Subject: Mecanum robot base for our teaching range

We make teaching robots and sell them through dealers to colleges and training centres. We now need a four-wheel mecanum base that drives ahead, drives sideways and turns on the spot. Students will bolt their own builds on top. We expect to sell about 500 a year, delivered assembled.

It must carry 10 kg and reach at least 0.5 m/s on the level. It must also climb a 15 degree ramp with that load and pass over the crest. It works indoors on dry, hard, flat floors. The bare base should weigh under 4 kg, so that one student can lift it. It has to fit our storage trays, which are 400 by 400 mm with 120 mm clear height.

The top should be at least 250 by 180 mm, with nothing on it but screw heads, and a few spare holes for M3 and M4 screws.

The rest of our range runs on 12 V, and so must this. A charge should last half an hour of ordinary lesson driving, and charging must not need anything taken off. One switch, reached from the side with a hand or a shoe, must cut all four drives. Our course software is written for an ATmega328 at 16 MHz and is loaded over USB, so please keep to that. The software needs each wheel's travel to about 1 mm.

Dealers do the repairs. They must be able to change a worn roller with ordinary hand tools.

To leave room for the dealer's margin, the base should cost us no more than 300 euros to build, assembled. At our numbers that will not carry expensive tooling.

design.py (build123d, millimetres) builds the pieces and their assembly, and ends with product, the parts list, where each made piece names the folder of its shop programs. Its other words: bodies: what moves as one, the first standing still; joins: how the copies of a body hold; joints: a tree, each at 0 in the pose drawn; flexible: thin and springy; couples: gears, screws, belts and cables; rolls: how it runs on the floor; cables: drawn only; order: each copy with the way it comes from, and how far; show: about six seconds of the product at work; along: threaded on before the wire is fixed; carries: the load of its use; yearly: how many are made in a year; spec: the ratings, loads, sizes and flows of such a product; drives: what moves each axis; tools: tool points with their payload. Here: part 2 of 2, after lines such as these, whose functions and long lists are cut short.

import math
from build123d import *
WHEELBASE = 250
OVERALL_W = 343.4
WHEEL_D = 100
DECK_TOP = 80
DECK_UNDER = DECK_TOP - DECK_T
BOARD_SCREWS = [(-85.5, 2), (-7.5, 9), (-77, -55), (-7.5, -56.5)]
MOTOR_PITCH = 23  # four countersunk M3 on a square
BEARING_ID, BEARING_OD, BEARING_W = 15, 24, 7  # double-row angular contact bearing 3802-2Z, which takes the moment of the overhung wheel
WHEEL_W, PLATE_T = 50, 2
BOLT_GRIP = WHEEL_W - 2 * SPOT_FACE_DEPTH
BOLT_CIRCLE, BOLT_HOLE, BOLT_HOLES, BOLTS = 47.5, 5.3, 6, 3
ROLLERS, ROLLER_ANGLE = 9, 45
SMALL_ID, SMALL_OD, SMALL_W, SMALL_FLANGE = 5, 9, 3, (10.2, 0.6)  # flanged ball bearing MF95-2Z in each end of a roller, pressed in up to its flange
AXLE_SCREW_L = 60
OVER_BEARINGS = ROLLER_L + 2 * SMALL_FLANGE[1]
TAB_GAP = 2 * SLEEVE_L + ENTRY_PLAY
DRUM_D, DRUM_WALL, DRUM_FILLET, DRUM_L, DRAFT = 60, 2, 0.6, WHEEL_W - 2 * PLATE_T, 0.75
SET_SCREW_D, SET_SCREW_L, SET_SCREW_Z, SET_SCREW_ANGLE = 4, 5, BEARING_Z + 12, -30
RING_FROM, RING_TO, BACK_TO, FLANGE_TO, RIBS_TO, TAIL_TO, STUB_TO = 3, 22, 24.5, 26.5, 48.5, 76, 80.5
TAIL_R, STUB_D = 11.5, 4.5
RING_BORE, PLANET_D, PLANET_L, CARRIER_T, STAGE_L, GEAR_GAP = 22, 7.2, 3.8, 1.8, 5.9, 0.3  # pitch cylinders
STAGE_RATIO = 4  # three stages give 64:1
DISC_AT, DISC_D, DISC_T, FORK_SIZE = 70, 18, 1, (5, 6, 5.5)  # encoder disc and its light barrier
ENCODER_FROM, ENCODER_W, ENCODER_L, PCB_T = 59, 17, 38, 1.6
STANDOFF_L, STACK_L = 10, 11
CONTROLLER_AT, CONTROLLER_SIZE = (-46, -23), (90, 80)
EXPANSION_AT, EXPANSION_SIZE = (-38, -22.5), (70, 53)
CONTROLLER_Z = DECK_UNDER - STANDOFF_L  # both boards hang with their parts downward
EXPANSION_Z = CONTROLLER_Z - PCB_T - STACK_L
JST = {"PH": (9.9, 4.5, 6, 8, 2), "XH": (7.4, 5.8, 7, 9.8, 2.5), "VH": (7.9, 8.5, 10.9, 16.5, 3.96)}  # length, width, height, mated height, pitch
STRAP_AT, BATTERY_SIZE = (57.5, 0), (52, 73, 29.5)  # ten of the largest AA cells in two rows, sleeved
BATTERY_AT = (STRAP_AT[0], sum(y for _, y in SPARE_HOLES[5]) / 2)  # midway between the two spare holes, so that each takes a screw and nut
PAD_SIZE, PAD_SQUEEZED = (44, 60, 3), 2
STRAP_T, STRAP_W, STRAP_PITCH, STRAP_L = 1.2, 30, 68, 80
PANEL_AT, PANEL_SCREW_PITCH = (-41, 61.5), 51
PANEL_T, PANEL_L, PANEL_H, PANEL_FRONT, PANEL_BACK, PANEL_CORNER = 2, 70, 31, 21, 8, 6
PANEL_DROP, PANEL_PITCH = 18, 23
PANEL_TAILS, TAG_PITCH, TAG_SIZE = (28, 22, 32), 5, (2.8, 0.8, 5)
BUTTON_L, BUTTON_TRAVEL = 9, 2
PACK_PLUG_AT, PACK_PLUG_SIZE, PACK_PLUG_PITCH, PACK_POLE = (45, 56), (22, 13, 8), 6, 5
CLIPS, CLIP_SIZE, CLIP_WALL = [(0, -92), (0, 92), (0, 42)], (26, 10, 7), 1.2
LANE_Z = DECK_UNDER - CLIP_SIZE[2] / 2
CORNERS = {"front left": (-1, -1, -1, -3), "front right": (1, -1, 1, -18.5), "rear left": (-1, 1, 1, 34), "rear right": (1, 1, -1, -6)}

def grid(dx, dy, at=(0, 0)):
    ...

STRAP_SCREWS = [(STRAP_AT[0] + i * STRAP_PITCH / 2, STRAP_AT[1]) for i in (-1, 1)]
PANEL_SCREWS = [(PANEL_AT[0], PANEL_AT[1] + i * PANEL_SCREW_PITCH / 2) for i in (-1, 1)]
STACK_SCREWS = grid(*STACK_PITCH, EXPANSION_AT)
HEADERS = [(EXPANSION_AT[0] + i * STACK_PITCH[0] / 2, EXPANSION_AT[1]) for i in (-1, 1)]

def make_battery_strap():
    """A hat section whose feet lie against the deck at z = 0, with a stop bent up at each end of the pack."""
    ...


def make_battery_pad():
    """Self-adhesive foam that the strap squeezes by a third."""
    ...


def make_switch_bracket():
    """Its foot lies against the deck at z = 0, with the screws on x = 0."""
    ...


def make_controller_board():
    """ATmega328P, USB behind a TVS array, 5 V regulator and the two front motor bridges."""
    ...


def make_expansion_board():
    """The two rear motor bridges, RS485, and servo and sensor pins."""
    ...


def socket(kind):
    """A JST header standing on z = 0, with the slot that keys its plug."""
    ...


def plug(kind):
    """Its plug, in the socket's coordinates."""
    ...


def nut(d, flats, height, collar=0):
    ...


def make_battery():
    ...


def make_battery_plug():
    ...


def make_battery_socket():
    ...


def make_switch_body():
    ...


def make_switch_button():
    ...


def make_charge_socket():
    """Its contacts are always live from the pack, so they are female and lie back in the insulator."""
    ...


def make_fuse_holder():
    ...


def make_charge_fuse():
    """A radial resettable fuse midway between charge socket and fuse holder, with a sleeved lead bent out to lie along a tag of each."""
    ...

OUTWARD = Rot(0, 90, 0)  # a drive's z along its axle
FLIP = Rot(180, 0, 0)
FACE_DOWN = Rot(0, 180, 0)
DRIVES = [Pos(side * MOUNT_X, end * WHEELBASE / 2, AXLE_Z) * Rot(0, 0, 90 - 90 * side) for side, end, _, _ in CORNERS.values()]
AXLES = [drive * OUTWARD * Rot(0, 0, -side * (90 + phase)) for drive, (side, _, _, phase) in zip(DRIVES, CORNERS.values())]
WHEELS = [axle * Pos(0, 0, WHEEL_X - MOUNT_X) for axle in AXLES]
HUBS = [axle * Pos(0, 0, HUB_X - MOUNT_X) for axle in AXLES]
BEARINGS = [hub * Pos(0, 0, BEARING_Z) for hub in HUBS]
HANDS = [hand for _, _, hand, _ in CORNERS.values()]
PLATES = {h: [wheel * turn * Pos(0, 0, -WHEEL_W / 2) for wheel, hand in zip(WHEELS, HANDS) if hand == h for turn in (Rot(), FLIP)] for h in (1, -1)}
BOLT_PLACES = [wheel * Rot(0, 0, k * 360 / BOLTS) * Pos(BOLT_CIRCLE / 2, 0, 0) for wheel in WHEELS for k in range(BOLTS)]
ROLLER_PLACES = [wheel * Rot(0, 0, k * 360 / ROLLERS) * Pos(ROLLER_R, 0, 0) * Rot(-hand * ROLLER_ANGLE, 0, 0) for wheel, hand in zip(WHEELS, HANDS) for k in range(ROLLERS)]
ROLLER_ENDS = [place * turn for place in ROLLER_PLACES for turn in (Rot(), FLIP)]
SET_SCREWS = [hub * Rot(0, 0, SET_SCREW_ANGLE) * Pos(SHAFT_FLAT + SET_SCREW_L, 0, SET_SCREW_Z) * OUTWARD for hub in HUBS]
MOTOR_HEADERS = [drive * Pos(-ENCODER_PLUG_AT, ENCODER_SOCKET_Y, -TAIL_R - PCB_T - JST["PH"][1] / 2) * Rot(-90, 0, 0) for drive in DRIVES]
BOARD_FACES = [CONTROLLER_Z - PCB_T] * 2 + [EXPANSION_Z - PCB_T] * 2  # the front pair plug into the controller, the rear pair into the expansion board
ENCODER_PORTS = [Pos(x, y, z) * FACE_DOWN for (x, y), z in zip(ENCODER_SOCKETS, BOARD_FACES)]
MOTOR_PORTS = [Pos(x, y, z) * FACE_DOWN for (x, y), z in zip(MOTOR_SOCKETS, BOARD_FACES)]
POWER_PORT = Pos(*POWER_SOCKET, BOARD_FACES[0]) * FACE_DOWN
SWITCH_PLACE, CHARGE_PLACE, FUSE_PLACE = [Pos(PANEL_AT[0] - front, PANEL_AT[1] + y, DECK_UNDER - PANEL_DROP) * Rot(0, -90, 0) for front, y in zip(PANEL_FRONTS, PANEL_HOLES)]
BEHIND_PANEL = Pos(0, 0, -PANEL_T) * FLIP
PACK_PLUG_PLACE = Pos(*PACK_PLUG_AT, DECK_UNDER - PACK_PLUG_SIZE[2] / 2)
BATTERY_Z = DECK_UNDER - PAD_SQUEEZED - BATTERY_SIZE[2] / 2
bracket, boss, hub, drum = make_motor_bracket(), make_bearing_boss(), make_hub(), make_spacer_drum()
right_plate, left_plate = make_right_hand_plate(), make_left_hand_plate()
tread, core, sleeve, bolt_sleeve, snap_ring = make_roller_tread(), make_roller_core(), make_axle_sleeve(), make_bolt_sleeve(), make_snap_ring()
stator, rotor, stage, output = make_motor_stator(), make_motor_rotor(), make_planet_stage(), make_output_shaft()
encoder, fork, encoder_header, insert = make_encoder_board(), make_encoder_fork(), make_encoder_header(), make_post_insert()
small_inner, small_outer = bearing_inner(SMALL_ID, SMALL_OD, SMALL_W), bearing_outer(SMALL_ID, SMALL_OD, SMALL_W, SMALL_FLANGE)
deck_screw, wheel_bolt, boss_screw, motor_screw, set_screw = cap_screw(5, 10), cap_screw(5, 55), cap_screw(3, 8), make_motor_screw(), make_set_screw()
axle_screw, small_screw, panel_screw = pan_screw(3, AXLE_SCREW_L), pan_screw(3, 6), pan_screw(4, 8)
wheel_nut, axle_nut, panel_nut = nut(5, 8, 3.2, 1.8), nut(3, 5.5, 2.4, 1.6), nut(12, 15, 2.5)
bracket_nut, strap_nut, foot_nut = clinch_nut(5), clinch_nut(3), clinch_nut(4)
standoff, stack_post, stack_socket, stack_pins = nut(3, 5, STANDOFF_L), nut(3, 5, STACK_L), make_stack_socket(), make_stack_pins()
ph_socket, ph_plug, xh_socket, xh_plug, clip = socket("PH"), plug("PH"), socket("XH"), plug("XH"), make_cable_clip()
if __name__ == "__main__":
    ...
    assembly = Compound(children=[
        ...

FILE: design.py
        *[drive * Pos(-BACK_TO, 0, 0) * OUTWARD * stator for drive in DRIVES],  # Motor stator
        *[drive * Pos(-BACK_TO, 0, 0) * OUTWARD * rotor for drive in DRIVES],  # Motor rotor
        *[axle * Pos(0, 0, -RING_FROM - GEAR_GAP - 2 * STAGE_L) * stage for axle in AXLES],  # First planet stage
        *[axle * Pos(0, 0, -RING_FROM - GEAR_GAP - STAGE_L) * stage for axle in AXLES],  # Second planet stage
        *[axle * Rot(0, 0, SET_SCREW_ANGLE) * output for axle in AXLES],  # Output shaft
        *[drive * encoder for drive in DRIVES],  # Encoder board
        *[drive * Pos(-DISC_AT, 0, -TAIL_R) * fork for drive in DRIVES],  # Encoder fork
        *[place * encoder_header for place in MOTOR_HEADERS],  # Encoder header
        *[place * hub for place in HUBS],  # Hub
        *[place * set_screw for place in SET_SCREWS],  # Set screw
        *[place * right_plate for place in PLATES[1]],  # Right-hand plate
        *[place * left_plate for place in PLATES[-1]],  # Left-hand plate
        *[wheel * Pos(0, 0, -DRUM_L / 2) * drum for wheel in WHEELS],  # Spacer drum
        *[place * Pos(0, 0, DRUM_L / 2) * bolt_sleeve for place in BOLT_PLACES],  # Bolt sleeve
        *[place * Pos(0, 0, BOLT_GRIP / 2) * wheel_bolt for place in BOLT_PLACES],  # Wheel bolt
        *[place * FLIP * Pos(0, 0, BOLT_GRIP / 2) * wheel_nut for place in BOLT_PLACES],  # Wheel nut
        *[place * tread for place in ROLLER_PLACES],  # Roller tread
        *[place * core for place in ROLLER_PLACES],  # Roller core
        *[place * Pos(0, 0, OVER_BEARINGS / 2 - SMALL_W) * small_outer for place in ROLLER_ENDS],  # Roller bearing outer ring
        *[place * Pos(0, 0, OVER_BEARINGS / 2 - SMALL_W) * small_inner for place in ROLLER_ENDS],  # Roller bearing inner ring
        *[place * sleeve for place in ROLLER_ENDS],  # Axle sleeve
        *[place * Pos(0, 0, TAB_GAP / 2 + PLATE_T) * axle_screw for place in ROLLER_PLACES],  # Axle screw
        *[place * FLIP * Pos(0, 0, TAB_GAP / 2 + PLATE_T) * axle_nut for place in ROLLER_PLACES],  # Axle nut
        *[Pos(x, y, DECK_TOP) * small_screw for x, y in BOARD_SCREWS + STRAP_SCREWS],  # Small deck screw
        *[Pos(x, y, CONTROLLER_Z) * standoff for x, y in BOARD_SCREWS],  # Standoff
        Pos(*CONTROLLER_AT, CONTROLLER_Z) * FACE_DOWN * make_controller_board(),  # Controller board-1
        Pos(*EXPANSION_AT, EXPANSION_Z) * FACE_DOWN * make_expansion_board(),  # Expansion board-1
        *[Pos(x, y, EXPANSION_Z) * stack_post for x, y in STACK_SCREWS],  # Stack post
        *[Pos(x, y, BOARD_FACES[0]) * FLIP * small_screw for x, y in BOARD_SCREWS],  # Board screw
        *[Pos(x, y, CONTROLLER_Z) * small_screw for x, y in STACK_SCREWS],  # Board screw
        *[Pos(x, y, BOARD_FACES[2]) * FLIP * small_screw for x, y in STACK_SCREWS],  # Board screw
        *[Pos(x, y, BOARD_FACES[0]) * FACE_DOWN * stack_socket for x, y in HEADERS],  # Stack socket
        *[Pos(x, y, EXPANSION_Z) * FACE_DOWN * stack_pins for x, y in HEADERS],  # Stack pins
        *[place * ph_socket for place in ENCODER_PORTS],  # Encoder socket
        *[place * ph_plug for place in ENCODER_PORTS + MOTOR_HEADERS],  # Encoder plug
        *[place * xh_socket for place in MOTOR_PORTS],  # Motor socket
        *[place * xh_plug for place in MOTOR_PORTS],  # Motor plug
        POWER_PORT * socket("VH"),  # Power socket-1
        POWER_PORT * plug("VH"),  # Power plug-1
        Pos(*BATTERY_AT, DECK_UNDER - PAD_SIZE[2]) * make_battery_pad(),  # Battery pad-1
        Pos(*BATTERY_AT, BATTERY_Z) * make_battery(),  # Battery-1
        Pos(*STRAP_AT, DECK_UNDER) * make_battery_strap(),  # Battery strap-1
        *[Pos(x, y, DECK_UNDER - STRAP_T) * FLIP * strap_nut for x, y in STRAP_SCREWS],  # Strap nut
        PACK_PLUG_PLACE * make_battery_socket(),  # Battery socket-1
        PACK_PLUG_PLACE * make_battery_plug(),  # Battery plug-1
        Pos(*PANEL_AT, DECK_UNDER) * make_switch_bracket(),  # Switch bracket-1
        *[Pos(x, y, DECK_UNDER - PANEL_T) * FLIP * foot_nut for x, y in PANEL_SCREWS],  # Switch bracket nut
        *[Pos(x, y, DECK_TOP) * panel_screw for x, y in PANEL_SCREWS],  # Switch bracket screw
        SWITCH_PLACE * make_switch_body(),  # Main switch-1
        SWITCH_PLACE * make_switch_button(),  # Switch button-1
        SWITCH_PLACE * BEHIND_PANEL * nut(16, 19, 3),  # Switch nut-1
        CHARGE_PLACE * make_charge_socket(),  # Charge socket-1
        FUSE_PLACE * make_fuse_holder(),  # Fuse holder-1
        CHARGE_PLACE * Pos(0, PANEL_PITCH / 2) * make_charge_fuse(),  # Charge fuse-1
        *[place * BEHIND_PANEL * panel_nut for place in (CHARGE_PLACE, FUSE_PLACE)],  # Panel nut
        *[Pos(x, y, LANE_Z) * clip for x, y in CLIPS],  # Cable clip
    ])


# ================================================================ product

def point(place, x=0, y=0, z=0):
    return [round(v, 3) for v in (place * Pos(x, y, z)).position]


def way(place, x=0, y=0, z=1):
    return [round(v, 6) for v in (place * Pos(x, y, z)).position - place.position]


def copies(name, first, count=1):
    """The names of count copies, after the first so many."""
    return [f"{name}-{first + k + 1}" for k in range(count)]


def put(names, direction, travel):
    return {"put": names if isinstance(names, list) else [names], "from": list(direction), "travel": travel}


def thread(male, d, pitch, start, end):
    return {"male": male, "d": d, "pitch": pitch, "from": list(start), "to": list(end)}


ABOVE, BELOW = (0, 0, 1), (0, 0, -1)
GEARMOTOR = "coreless DC motor 12 V 17 W with planetary gearbox 64:1 and optical encoder"
WHEEL_BEARING = "double-row angular contact ball bearing 3802-2Z, 15 x 24 x 7"
ROLLER_BEARING = "flanged ball bearing MF95-2Z, 5 x 9 x 3"
MAIN_SWITCH = "latching push switch 16 mm with raised button, 12 V 10 A"
BLACK, WHITE, ANODISED = "#17181b plastic", "white plastic", "#141518 anodised"

# Wheel bolts (1.5 N m) and axle screws (0.5 N m) have lock nuts; all other screws get medium thread locker, which is no join here
bodies = {"chassis": ["Deck-1"], "switch button": ["Switch button-1"]}
joints, couples, drives, tyres, joins = [], [], [], [], []
order = [{"put": ["Deck-1"]}]

for i, corner in enumerate(CORNERS):
    n, out, back = i + 1, way(AXLES[i]), way(AXLES[i], z=-1)
    wheel = f"{corner} wheel"
    plates = copies("Right-hand plate" if HANDS[i] > 0 else "Left-hand plate", 2 * HANDS[:i].count(HANDS[i]), 2)
    bolts, nuts, bolt_sleeves = (copies(name, BOLTS * i, BOLTS) for name in ("Wheel bolt", "Wheel nut", "Bolt sleeve"))
    hinge = {"type": "hinge", "on": "chassis", "axis": [1, 0, 0]}

    bodies[wheel] = [f"Hub-{n}", f"Set screw-{n}", f"Output shaft-{n}", f"Bearing inner ring-{n}", f"Snap ring-{n}", f"Spacer drum-{n}", *plates, *bolts, *nuts, *bolt_sleeves]
    joints.append({"name": wheel, "moves": wheel, "at": point(BEARINGS[i], z=BEARING_W / 2), **hinge})
    train = [(wheel, f"Output shaft-{n}"), (f"{corner} second carrier", f"Second planet stage-{n}"), (f"{corner} first carrier", f"First planet stage-{n}"), (f"{corner} rotor", f"Motor rotor-{n}")]
    for k, ((slow, slow_copy), (fast, fast_copy)) in enumerate(zip(train, train[1:]), 1):
        bodies[fast] = [fast_copy]
        joints.append({"name": fast, "moves": fast, "at": point(AXLES[i], z=-RING_FROM - k * STAGE_L - CARRIER_T / 2), **hinge})
        couples.append({"follows": fast, "drive": slow, "ratio": STAGE_RATIO, "between": [fast_copy, slow_copy], "unit": True})
    # 16 mN m x 64 x 0.7 = 0.7 N m; the bridge limits the current to 2.1 A, which gives 1.2 N m; 120 rpm is 0.63 m/s
    drives.append({"joint": wheel, "by": [f"Motor stator-{n}", f"Motor rotor-{n}"], "rated": 0.7, "peak": 1.2, "speed": 720, "brake": False})
    tyres.append([wheel, *copies("Roller tread", ROLLERS * i, ROLLERS)])
    joins += [[name, f"Motor bracket-{n}", "press"] for name in copies("Bracket nut", 4 * i, 4)]
    joins += [[f"Encoder plug-{n + 4}", f"Encoder header-{n}", "press"], [f"Bearing inner ring-{n}", f"Hub-{n}", "press"], [f"Snap ring-{n}", f"Hub-{n}", "snap"]]

    # Its nine rollers go in while the outer plate is still loose on its bolts; then the wheel nuts are tightened, and the axle nuts last
    steps = [{"put": [plates[0]]}, put(f"Hub-{n}", out, 40), put(f"Spacer drum-{n}", out, 20), put(bolt_sleeves, out, 50), put(plates[1], out, 20), put(bolts, out, 60)]
    nut_steps = [put(nuts, back, 10)]
    for k in range(ROLLERS):
        r = ROLLERS * i + k
        place, roller = ROLLER_PLACES[r], f"{corner} roller {k + 1}"
        head, tip = way(place), way(place, z=-1)
        tread_copy, core_copy, screw_copy, nut_copy = (f"{name}-{r + 1}" for name in ("Roller tread", "Roller core", "Axle screw", "Axle nut"))
        outers, inners, sleeves = (copies(name, 2 * r, 2) for name in ("Roller bearing outer ring", "Roller bearing inner ring", "Axle sleeve"))
        bodies[roller] = [tread_copy, core_copy, *outers]
        bodies[wheel] += [screw_copy, nut_copy, *inners, *sleeves]
        joints.append({"name": roller, "type": "hinge", "on": wheel, "moves": roller, "at": point(place), "axis": head})
        joins += [[tread_copy, core_copy, "overmould"], *[[name, core_copy, "press"] for name in outers]]
        order.append({"group": roller, "steps": [{"put": [core_copy]}, put(tread_copy, head, 50), put([outers[0], inners[0]], head, 10), put([outers[1], inners[1]], tip, 10),
                                                 put(sleeves[0], head, 30), put(sleeves[1], tip, 30)]})
        steps += [put(f"@{roller}", way(place, 1, 0, 0), 25), put(screw_copy, head, 65)]
        nut_steps.append(put(nut_copy, tip, 12))

    # Boss and bearing stay on the wheel. It slides onto the motor's shaft, the boss is screwed down where the shaft has centred it, and the set screw follows
    motor = [f"{name}-{n}" for name in ("Gearhead front", "Gearhead ring", "Gearhead back", "Motor housing", "Post insert", "Motor stator", "Motor rotor",
                                        "First planet stage", "Second planet stage", "Output shaft", "Encoder board", "Encoder fork", "Encoder header")]
    order += [{"group": wheel, "steps": [*steps, *nut_steps, put(f"Bearing boss-{n}", back, 20), put([f"Bearing outer ring-{n}", f"Bearing inner ring-{n}"], back, 15),
                                         put(f"Snap ring-{n}", back, 5)]},
              {"group": f"{corner} drive", "steps": [
                  {"put": [f"Motor bracket-{n}"]}, put(copies("Bracket nut", 4 * i, 4), BELOW, 10), put(motor, back, 60), put(copies("Motor screw", 4 * i, 4), out, 10),
                  put(f"@{wheel}", out, 45), put(copies("Boss screw", 4 * i, 4), back, 12), put(f"Set screw-{n}", way(SET_SCREWS[i]), 10),
                  put(f"Encoder plug-{n + 4}", way(MOTOR_HEADERS[i]), 10)]},
              put(f"@{corner} drive", BELOW, 30), put(copies("Deck screw", 4 * i, 4), ABOVE, 20)]

joints.append({"name": "main switch", "type": "slide", "on": "chassis", "moves": "switch button", "at": point(SWITCH_PLACE), "axis": way(SWITCH_PLACE, z=-1),
               "range": [0, BUTTON_TRAVEL], "holds_by": ["Switch button-1", "Main switch-1"]})

BOARDS = ["Controller board-1"] * 2 + ["Expansion board-1"] * 2
for kind in ("Encoder", "Motor"):
    joins += [[f"{kind} socket-{n}", board, "solder"] for n, board in enumerate(BOARDS, 1)]
    joins += [[f"{kind} plug-{n}", f"{kind} socket-{n}", "press"] for n in range(1, 5)]
for n in (1, 2):
    joins += [[f"Stack socket-{n}", BOARDS[0], "solder"], [f"Stack pins-{n}", BOARDS[2], "solder"],
              [f"Strap nut-{n}", "Battery strap-1", "press"], [f"Switch bracket nut-{n}", "Switch bracket-1", "press"]]
joins += [["Charge fuse-1", "Charge socket-1", "solder"], ["Charge fuse-1", "Fuse holder-1", "solder"],
          ["Power socket-1", BOARDS[0], "solder"], ["Power plug-1", "Power socket-1", "press"], ["Battery plug-1", "Battery socket-1", "press"],
          *[[name, "Deck-1", "glue"] for name in ["Battery pad-1", "Battery socket-1", *copies("Cable clip", 0, len(CLIPS))]]]

order += [
    put(copies("Standoff", 0, 4), BELOW, 10), put(copies("Small deck screw", 0, 4), ABOVE, 12),
    {"group": "controller", "steps": [{"put": [BOARDS[0]]}, put([*copies("Encoder socket", 0, 2), *copies("Motor socket", 0, 2), *copies("Stack socket", 0, 2), "Power socket-1"], BELOW, 10),
                                      put(copies("Stack post", 0, 4), BELOW, 10), put(copies("Board screw", 4, 4), ABOVE, 10)]},
    put("@controller", BELOW, 60), put(copies("Board screw", 0, 4), BELOW, 20),
    {"group": "expansion", "steps": [{"put": [BOARDS[2]]}, put([*copies("Encoder socket", 2, 2), *copies("Motor socket", 2, 2)], BELOW, 10), put(copies("Stack pins", 0, 2), ABOVE, 10)]},
    put("@expansion", BELOW, 40), put(copies("Board screw", 8, 4), BELOW, 15),
    {"group": "switch panel", "steps": [{"put": ["Switch bracket-1"]}, put(copies("Switch bracket nut", 0, 2), BELOW, 10),
                                        put(["Main switch-1", "Switch button-1"], way(SWITCH_PLACE), 35), put("Switch nut-1", way(SWITCH_PLACE, z=-1), 35),
                                        put("Charge socket-1", way(SWITCH_PLACE), 35), put("Panel nut-1", way(SWITCH_PLACE, z=-1), 35),
                                        put("Fuse holder-1", way(SWITCH_PLACE), 35), put("Panel nut-2", way(SWITCH_PLACE, z=-1), 35), put("Charge fuse-1", BELOW, 20)]},
    put("@switch panel", BELOW, 50), put(copies("Switch bracket screw", 0, 2), ABOVE, 12),
    put(["Battery pad-1", "Battery socket-1", *copies("Cable clip", 0, len(CLIPS))], BELOW, 50), put("Battery-1", BELOW, 50),
    {"group": "strap", "steps": [{"put": ["Battery strap-1"]}, put(copies("Strap nut", 0, 2), BELOW, 40)]},
    put("@strap", BELOW, 50), put(copies("Small deck screw", 4, 2), ABOVE, 12),
    put([*copies("Encoder plug", 0, 4), *copies("Motor plug", 0, 4), "Power plug-1"], BELOW, 25), put("Battery plug-1", (1, 0, 0), 15)]


def cable(d, finish, corners, radius=10):
    """A cable along straight runs, whose corners are rounded as far as the runs allow."""
    corners = [Vector(c) for c in corners]
    runs = [b - a for a, b in zip(corners, corners[1:])]
    needs = [0, *(math.tan(math.radians(a.get_angle(b)) / 2) for a, b in zip(runs, runs[1:])), 0]
    through = [(corners[0], runs[0])]
    for k in range(1, len(runs)):
        bend = min(radius, runs[k - 1].length / (needs[k - 1] + needs[k]), runs[k].length / (needs[k] + needs[k + 1]))
        through += [(corners[k] - runs[k - 1].normalized() * bend * needs[k], runs[k - 1]), (corners[k] + runs[k].normalized() * bend * needs[k], runs[k])]
    through.append((corners[-1], runs[-1]))
    kept = [a for a, b in zip(through, through[1:]) if (a[0] - b[0]).length > 0.5] + through[-1:]
    kept[0] = through[0]
    return {"d": d, "finish": finish, "through": [["chassis", [round(v, 2) for v in at], [round(v, 3) for v in run.normalized()]] for at, run in kept]}


def side_by_side(d, finishes, corners, end_pitches):
    """Cores that lie flat beside each other along corners, and spread to the pins at either end; end_pitches are the steps in x from core to core."""
    corners, across, sides = [Vector(c) for c in corners], Vector(end_pitches[0], 0, 0).normalized(), []
    for before, at, after in zip(corners, corners[1:], corners[2:]):
        heading = ((at - before).normalized() + (after - at).normalized()).normalized()
        if abs(at.Z - LANE_Z) < 0.01:  # flat against the deck in the clips
            across = Vector(math.copysign(1, across.X), 0, 0)
        across = (across - heading * across.dot(heading)).normalized()
        sides.append(across * (d + 0.1))
    sides = [Vector(end_pitches[0], 0, 0)] * 2 + sides[1:-1] + [Vector(end_pitches[1], 0, 0)] * 2
    if across.X * end_pitches[1] < 0:  # a half twist behind the last clip brings each core to its own pin
        free = max(k for k, at in enumerate(corners) if abs(at.Z - LANE_Z) < 0.01) + 1
        start, run = corners[free - 1], corners[free] - corners[free - 1]
        flat = run.cross(sides[free - 1]).cross(run).normalized() * (d + 0.1)
        sides[free:-2] = [flat.rotate(Axis(start, run), 180 * part) for part in (1 / 3, 2 / 3)] + [-side for side in sides[free:-2]]
        corners[free:free] = [start + run * part for part in (1 / 3, 2 / 3)]
    return [cable(d, finish, [c + side * (k - (len(finishes) - 1) / 2) for c, side in zip(corners, sides)], 14) for k, finish in enumerate(finishes)]


def into(port, kind, drop):
    """The last two corners of a lead that comes up into a plug."""
    return [point(port, z=JST[kind][3] + drop), point(port, z=JST[kind][3])]


def lane(x, *ys):
    return [(x, y, LANE_Z) for y in ys]


def tag(place, tail, k, back=0):
    return point(place, 0, k * TAG_PITCH / 2, -tail - back)


# Supply rails
#   12 V: NiMH pack -> battery plug -> 10 A fuse -> main switch -> power plug -> controller, and by three stack pins a pole to the expansion board;
#         5.6 A at the motors' rating, 8.5 A with all four bridges at their limit; 1.3 mm2 wire. The red main switch at the deck's left edge is the stop: it cuts all four drives.
#   5 V:  78M05 (or USB) on the controller, 0.15 A, for all logic on both boards, RS485 and the four encoders;
#         R-78E step-down module on the expansion board, 1 A, for the servo and sensor pins; through a diode it also backs the logic rail.
#   Charging: GX12 socket (5 A) across the pack, ahead of the switch; 1 A, through a resettable fuse of its own that trips at 3.2 A; 0.75 mm2 return wire.
# Motors (1.4 A rated, limited to 2.1 A; 0.33 mm2 red and black pair to a JST XH plug). They have no brakes: while the power is on, the bridges
# short them between pulses and at rest; with the switch off the base runs out on the friction of its gears, so it is not to be left on a slope.
#   front left, front right: DRV8871 U5 and U6 on the controller;  rear left, rear right: DRV8871 U2 and U3 on the expansion board
#   a 74HC00 on each board turns the processor's PWM and DIR into the bridges' IN1 and IN2
# Encoders (pins 1 to 4: 5 V, ground, A, B; four-core flat cable, JST PH at both ends, wired pin for pin; the blue core is ground)
#   front left PC0/PC1, front right PC2/PC3 on the controller;  rear left PC4/PC5, rear right PB4/PB5 through the expansion board
RED, BLACK_LEAD = "#c4232b plastic", "black plastic"
RIBBON = ["#e8ebee plastic", "#9fc4e6 plastic", "#e8ebee plastic", "#e8ebee plastic"]
RIBBON_D, LEAD_D, CHARGE_D, POWER_D = 1, 1.7, 1.9, 2.2
LEAD_PAD_AT, LEAD_PAD_Y, LEAD_PAD_PITCH = 67.5, -17, 2.5
RIBBON_WAYS = [
    [(-20, -153.5, 34.6), (-11, -150, 37), (-7.5, -141, 47), (-4, -129, 60), (-7, -112, 72), *lane(-7.5, -104, -79), (-56, -72, 49)],
    [(22, -94, 34.6), (14, -97, 35), (15, -108, 33), (6, -115, 30), (-2, -112, 37), (5, -112, 58), (7.5, -112, 72), *lane(7.5, -103, -79), (-18, -72, 49)],
    [(-18, 93, 35), (-8, 98, 38), (-9, 114, 52), (-7.5, 114, 72), *lane(-7.5, 103, 29), (-20, 23, 44), (-54, 12, 36)],
    [(20, 154, 35), (10, 149, 41), (7.5, 128, 71), *lane(7.5, 108, 29), (2, 22, 44), (-18, 10, 36)],
]
LEAD_WAYS = [
    [(-20, -118, 27), (-9, -116, 30), (0, -112, 42), (5, -121, 60), (-1.9, -119, 72), *lane(-1.9, -108, -78), (-44, -74, 46)],
    [(23, -139, 71), (14, -122, 72), *lane(1.9, -108, -78), (-32, -74, 46)],
    [(-16, 143, 29), (-6, 138, 45), (-2, 122, 71), *lane(-1.9, 106, 29), (-12, 21, 42), (-42, 12, 34)],
    [(22, 110, 70), (4, 118, 68), *lane(1.9, 106, 29), (-5, 21, 42), (-30, 12, 34)],
]
cables = []
for drive, header, (side, *_), ribbon_way, lead_way, encoder_port, motor_port in zip(DRIVES, MOTOR_HEADERS, CORNERS.values(), RIBBON_WAYS, LEAD_WAYS, ENCODER_PORTS, MOTOR_PORTS):
    pin_steps = [way(end, JST["PH"][4], 0, 0)[0] for end in (header, encoder_port)]  # pins count along each connector's own x
    cables += side_by_side(RIBBON_D, RIBBON, [*reversed(into(header, "PH", 3.5)), *ribbon_way, *into(encoder_port, "PH", 9)], pin_steps)
    pad_z = -TAIL_R if side > 0 else -TAIL_R - PCB_T  # the leads leave the encoder board upward on the right, downward on the left
    start = [point(drive, -LEAD_PAD_AT, LEAD_PAD_Y, pad_z + side * rise) for rise in (0, 7)]
    cables += side_by_side(LEAD_D, [BLACK_LEAD, RED], [*start, *lead_way, *into(motor_port, "XH", 10)], (LEAD_PAD_PITCH, side * JST["XH"][4]))
    for finish, rise, pad in ((RED, -2, 63), (BLACK_LEAD, -5, 61)):  # from the brushes to the encoder board
        cables.append(cable(RIBBON_D, finish, [point(drive, -59, -TAIL_R, rise), point(drive, -58, -18, rise), point(drive, -pad, -17.5, -TAIL_R)]))

PACK_X, PACK_END = BATTERY_AT[0] + 20, BATTERY_AT[1] + BATTERY_SIZE[1] / 2
plug_back, socket_back = ([point(PACK_PLUG_PLACE, x, k * PACK_PLUG_PITCH / 2) for k in (1, -1)] for x in (PACK_PLUG_SIZE[0] - 8, -PACK_PLUG_SIZE[0]))
for finish, x, (_, y, z), back in zip((RED, BLACK_LEAD), (PACK_X, PACK_X - 4), plug_back, plug_back):
    cables.append(cable(POWER_D, finish, [(x, PACK_END, z - 4), (x, y, z), back]))
plus, minus = socket_back
power_plus, power_minus = (into(POWER_PORT * Pos(k * JST["VH"][4] / 2, 0), "VH", 10) for k in (-1, 1))
switch_tail, charge_tail, fuse_tail = PANEL_TAILS
cables += [
    cable(POWER_D, RED, [plus, (15, plus[1], plus[2]), (8, 70, 60), tag(FUSE_PLACE, fuse_tail, 1, 20), tag(FUSE_PLACE, fuse_tail, 1)]),
    cable(POWER_D, RED, [tag(FUSE_PLACE, fuse_tail, -1), tag(FUSE_PLACE, fuse_tail, -1, 7), (-17, 80, 70), (-22, 58, 69), (-34, 44, 63), tag(SWITCH_PLACE, switch_tail, 1, 16), tag(SWITCH_PLACE, switch_tail, 1)]),
    cable(POWER_D, RED, [tag(SWITCH_PLACE, switch_tail, -1), tag(SWITCH_PLACE, switch_tail, -1, 12), (-52, 26, 43), *power_plus]),
    cable(POWER_D, BLACK_LEAD, [minus, (15, minus[1], minus[2]), (6, 48, 56), (-22, 36, 38), (-60, 28, 37), *power_minus]),
    cable(CHARGE_D, BLACK_LEAD, [minus, (16, minus[1], minus[2]), (6, 58, 56), (-16, 59, 53), tag(CHARGE_PLACE, charge_tail, -1, 9), tag(CHARGE_PLACE, charge_tail, -1)]),
]

ROLLERS_RUN = {joint["name"]: 720 for joint in joints if "roller" in joint["name"]}

product = {
    "name": "Four-wheel mecanum robot base",
    "yearly": 500,
    "pieces": {
        "Deck": {"folder": "deck", "material": "aluminium 5052-H32", "finish": "#e6b20e paint"},
        "Motor bracket": {"folder": "motor_bracket", "material": "aluminium 6063-T6", "finish": ANODISED},
        "Bearing boss": {"folder": "bearing_boss", "material": "aluminium 6061-T6", "finish": ANODISED},
        "Hub": {"folder": "hub", "material": "aluminium 6061-T6", "finish": ANODISED},
        "Right-hand plate": {"folder": "right_hand_plate", "material": "aluminium 5052-H32", "finish": "aluminium"},
        "Left-hand plate": {"folder": "left_hand_plate", "material": "aluminium 5052-H32", "finish": "aluminium"},
        "Spacer drum": {"folder": "spacer_drum", "material": "PA6-GF30", "finish": "#c3c4d0 plastic"},
        "Roller tread": {"folder": "roller_tread", "material": "rubber NBR", "finish": "black rubber"},
        "Roller core": {"folder": "roller_core", "material": "aluminium 6061-T6", "finish": "aluminium"},
        "Axle sleeve": {"folder": "axle_sleeve", "material": "aluminium 6061-T6", "finish": "aluminium"},
        "Bolt sleeve": {"folder": "bolt_sleeve", "material": "aluminium 6061-T6", "finish": "aluminium"},
        "Battery strap": {"folder": "battery_strap", "material": "aluminium 5052-H32", "finish": "#e6b20e paint"},
        "Battery pad": {"folder": "battery_pad", "material": "foam", "finish": "black foam"},
        "Switch bracket": {"folder": "switch_bracket", "material": "aluminium 5052-H32", "finish": "#e6b20e paint"},
        "Controller board": {"folder": "controller_board", "material": "FR4", "finish": "green plastic"},
        "Expansion board": {"folder": "expansion_board", "material": "FR4", "finish": "green plastic"},
        "Gearhead front": {"bought": GEARMOTOR, "finish": "zinc steel", "material": "steel", "grams": 17,
                           "threads": [thread(False, 3, 0.5, (0, y, z), (-RING_FROM, y, z)) for y, z in grid(MOTOR_PITCH, MOTOR_PITCH)]},
        "Gearhead ring": {"bought": GEARMOTOR, "finish": BLACK, "material": "PA6-GF30", "grams": 11},
        "Gearhead back": {"bought": GEARMOTOR, "finish": "zinc steel", "material": "steel", "grams": 16},
        "Motor housing": {"bought": GEARMOTOR, "finish": BLACK, "material": "PA6-GF30", "grams": 16},
        "Post insert": {"bought": GEARMOTOR, "finish": "brass", "material": "brass", "grams": 0.4},
        "Motor stator": {"bought": GEARMOTOR, "finish": "steel", "material": "steel", "grams": 68},
        "Motor rotor": {"bought": GEARMOTOR, "finish": "blackened steel", "material": "steel", "grams": 18},
        "First planet stage": {"bought": GEARMOTOR, "finish": "steel", "material": "steel", "grams": 10},
        "Second planet stage": {"bought": GEARMOTOR, "finish": "steel", "material": "steel", "grams": 10},
        "Output shaft": {"bought": GEARMOTOR, "finish": "steel", "material": "steel", "grams": 17},
        "Encoder board": {"bought": GEARMOTOR, "finish": "#0f6b3c plastic", "material": "FR4", "grams": 2.5},
        "Encoder fork": {"bought": GEARMOTOR, "finish": BLACK, "material": "PC", "grams": 0.3},
        "Encoder header": {"bought": GEARMOTOR, "finish": WHITE, "material": "PA6", "grams": 0.4},
        "Bearing outer ring": {"bought": WHEEL_BEARING, "finish": "steel", "material": "bearing steel 100Cr6", "grams": 6},
        "Bearing inner ring": {"bought": WHEEL_BEARING, "finish": "steel", "material": "bearing steel 100Cr6", "grams": 4},
        "Roller bearing outer ring": {"bought": ROLLER_BEARING, "finish": "steel", "material": "bearing steel 100Cr6", "grams": 0.45},
        "Roller bearing inner ring": {"bought": ROLLER_BEARING, "finish": "steel", "material": "bearing steel 100Cr6", "grams": 0.25},
        "Snap ring": {"bought": "snap ring for shafts SW 15, 15 x 1.2", "finish": "blackened steel", "material": "spring steel", "grams": 0.7, "flexible": True},
        "Deck screw": {"bought": "ISO4762 M5x10", "finish": "stainless steel"},
        "Bracket nut": {"bought": "CLINCH M5"},
        "Boss screw": {"bought": "ISO4762 M3x8", "finish": "stainless steel"},
        "Motor screw": {"bought": "ISO10642 M3x6"},
        "Set screw": {"bought": "ISO4026 M4x5", "finish": "blackened steel"},
        "Wheel bolt": {"bought": "ISO4762 M5x55", "finish": "blackened steel"},
        "Wheel nut": {"bought": "nylon-insert lock nut DIN 985 M5", "finish": "zinc steel", "material": "steel", "grams": 1.2, "threads": [thread(False, 5, 0.8, (0, 0, 0), (0, 0, 5))]},
        "Axle screw": {"bought": "pan head screw DIN 7985 M3 x 60", "finish": "stainless steel", "material": "stainless steel", "grams": 3.2, "threads": [thread(True, 3, 0.5, (0, 0, 0), (0, 0, -AXLE_SCREW_L))]},
        "Axle nut": {"bought": "ISO10511 M3", "finish": "stainless steel"},
        "Small deck screw": {"bought": "ISO7045 M3x6", "finish": "stainless steel"},
        "Board screw": {"bought": "ISO7045 M3x6"},
        "Standoff": {"bought": "hexagon spacer M3 x 10, tapped through", "finish": "brass", "material": "brass", "grams": 1.3, "threads": [thread(False, 3, 0.5, (0, 0, 0), (0, 0, STANDOFF_L))]},
        "Stack post": {"bought": "hexagon spacer M3 x 11, tapped through", "finish": "brass", "material": "brass", "grams": 1.4, "threads": [thread(False, 3, 0.5, (0, 0, 0), (0, 0, STACK_L))]},
        "Stack socket": {"bought": "socket strip 1 x 12 with polarising plug, 2.54 mm, 3 A a pin", "finish": BLACK, "material": "PBT", "grams": 1},
        "Stack pins": {"bought": "pin header 1 x 12 with one pin left out, 2.54 mm, 3 A a pin", "finish": BLACK, "material": "PBT", "grams": 0.8},
        "Encoder socket": {"bought": "JST B4B-PH-K header, 2 A", "finish": WHITE, "material": "PA6", "grams": 0.3},
        "Encoder plug": {"bought": "JST PHR-4 plug, 2 A", "finish": WHITE, "material": "PA6", "grams": 0.3},
        "Motor socket": {"bought": "JST B2B-XH-A header, 3 A", "finish": WHITE, "material": "PA6", "grams": 0.3},
        "Motor plug": {"bought": "JST XHP-2 plug, 3 A", "finish": WHITE, "material": "PA6", "grams": 0.3},
        "Power socket": {"bought": "JST B2P-VH header, 10 A", "finish": WHITE, "material": "PA6", "grams": 0.8},
        "Power plug": {"bought": "JST VHR-2N plug, 10 A", "finish": WHITE, "material": "PA6", "grams": 1},
        "Battery": {"bought": "NiMH battery pack 12 V 1800 mAh, 10 x AA, with thermal cut-out", "finish": "#b5d93c plastic", "grams": 280},
        "Battery plug": {"bought": "Tamiya plug, 2 poles, 15 A", "finish": WHITE, "material": "PA6", "grams": 2},
        "Battery socket": {"bought": "Tamiya socket, 2 poles, 15 A, on foam tape", "finish": WHITE, "material": "PA6", "grams": 3},
        "Strap nut": {"bought": "CLINCH M3"},
        "Switch bracket nut": {"bought": "CLINCH M4"},
        "Switch bracket screw": {"bought": "ISO7045 M4x8", "finish": "stainless steel"},
        "Main switch": {"bought": MAIN_SWITCH, "finish": BLACK, "grams": 8, "threads": [thread(True, 16, 1, (0, 0, 0), (0, 0, -9))]},
        "Switch button": {"bought": MAIN_SWITCH, "finish": "red plastic", "grams": 1.2},
        "Switch nut": {"bought": "panel nut M16 x 1", "finish": "zinc steel", "material": "steel", "grams": 2.5, "threads": [thread(False, 16, 1, (0, 0, 0), (0, 0, 3))]},
        "Charge socket": {"bought": "GX12 panel socket, 2 female contacts, 5 A", "finish": "chrome", "grams": 7, "threads": [thread(True, 12, 1, (0, 0, 0), (0, 0, -9))]},
        "Fuse holder": {"bought": "panel fuse holder with fuse 5 x 20, 10 A slow", "finish": BLACK, "grams": 6, "threads": [thread(True, 12, 1, (0, 0, 0), (0, 0, -9))]},
        "Charge fuse": {"bought": "resettable PTC fuse, radial, 30 V, holds 1.6 A, trips at 3.2 A", "finish": "#d9a520 plastic", "grams": 0.8},
        "Panel nut": {"bought": "panel nut M12 x 1", "finish": "zinc steel", "material": "steel", "grams": 1.6, "threads": [thread(False, 12, 1, (0, 0, 0), (0, 0, 2.5))]},
        "Cable clip": {"bought": "self-adhesive flat cable clip 26 x 10", "finish": WHITE, "material": "PA6", "grams": 0.8},
    },
    "bodies": bodies,
    "joins": joins,
    "joints": joints,
    "couples": couples,
    "drives": drives,
    "rolls": {"along": [0, -1, 0], "wheels": tyres},
    "tools": [{"on": "Deck-1", "at": [0, 0, DECK_TOP], "payload_kg": 10}],
    "carries": [{"on": ["Deck-1"], "newtons": 100}],
    "cables": cables,
    "order": order,
    "show": [{"move": {"main switch": BUTTON_TRAVEL}, "seconds": 0.4}, {"move": {"roll": 320}, "seconds": 1.6}, {"move": {"roll": -160}, "seconds": 2},
             {"move": {"roll": 0}, "seconds": 1}, {"move": ROLLERS_RUN, "seconds": 1}],
    "spec": {"size": [OVERALL_W, WHEELBASE + WHEEL_D, WHEEL_D], "grams": 3500, "volts": 12, "watts": 68,
             "loads": [{"joint": drive["joint"], "newton_metres": drive["peak"]} for drive in drives]},
}
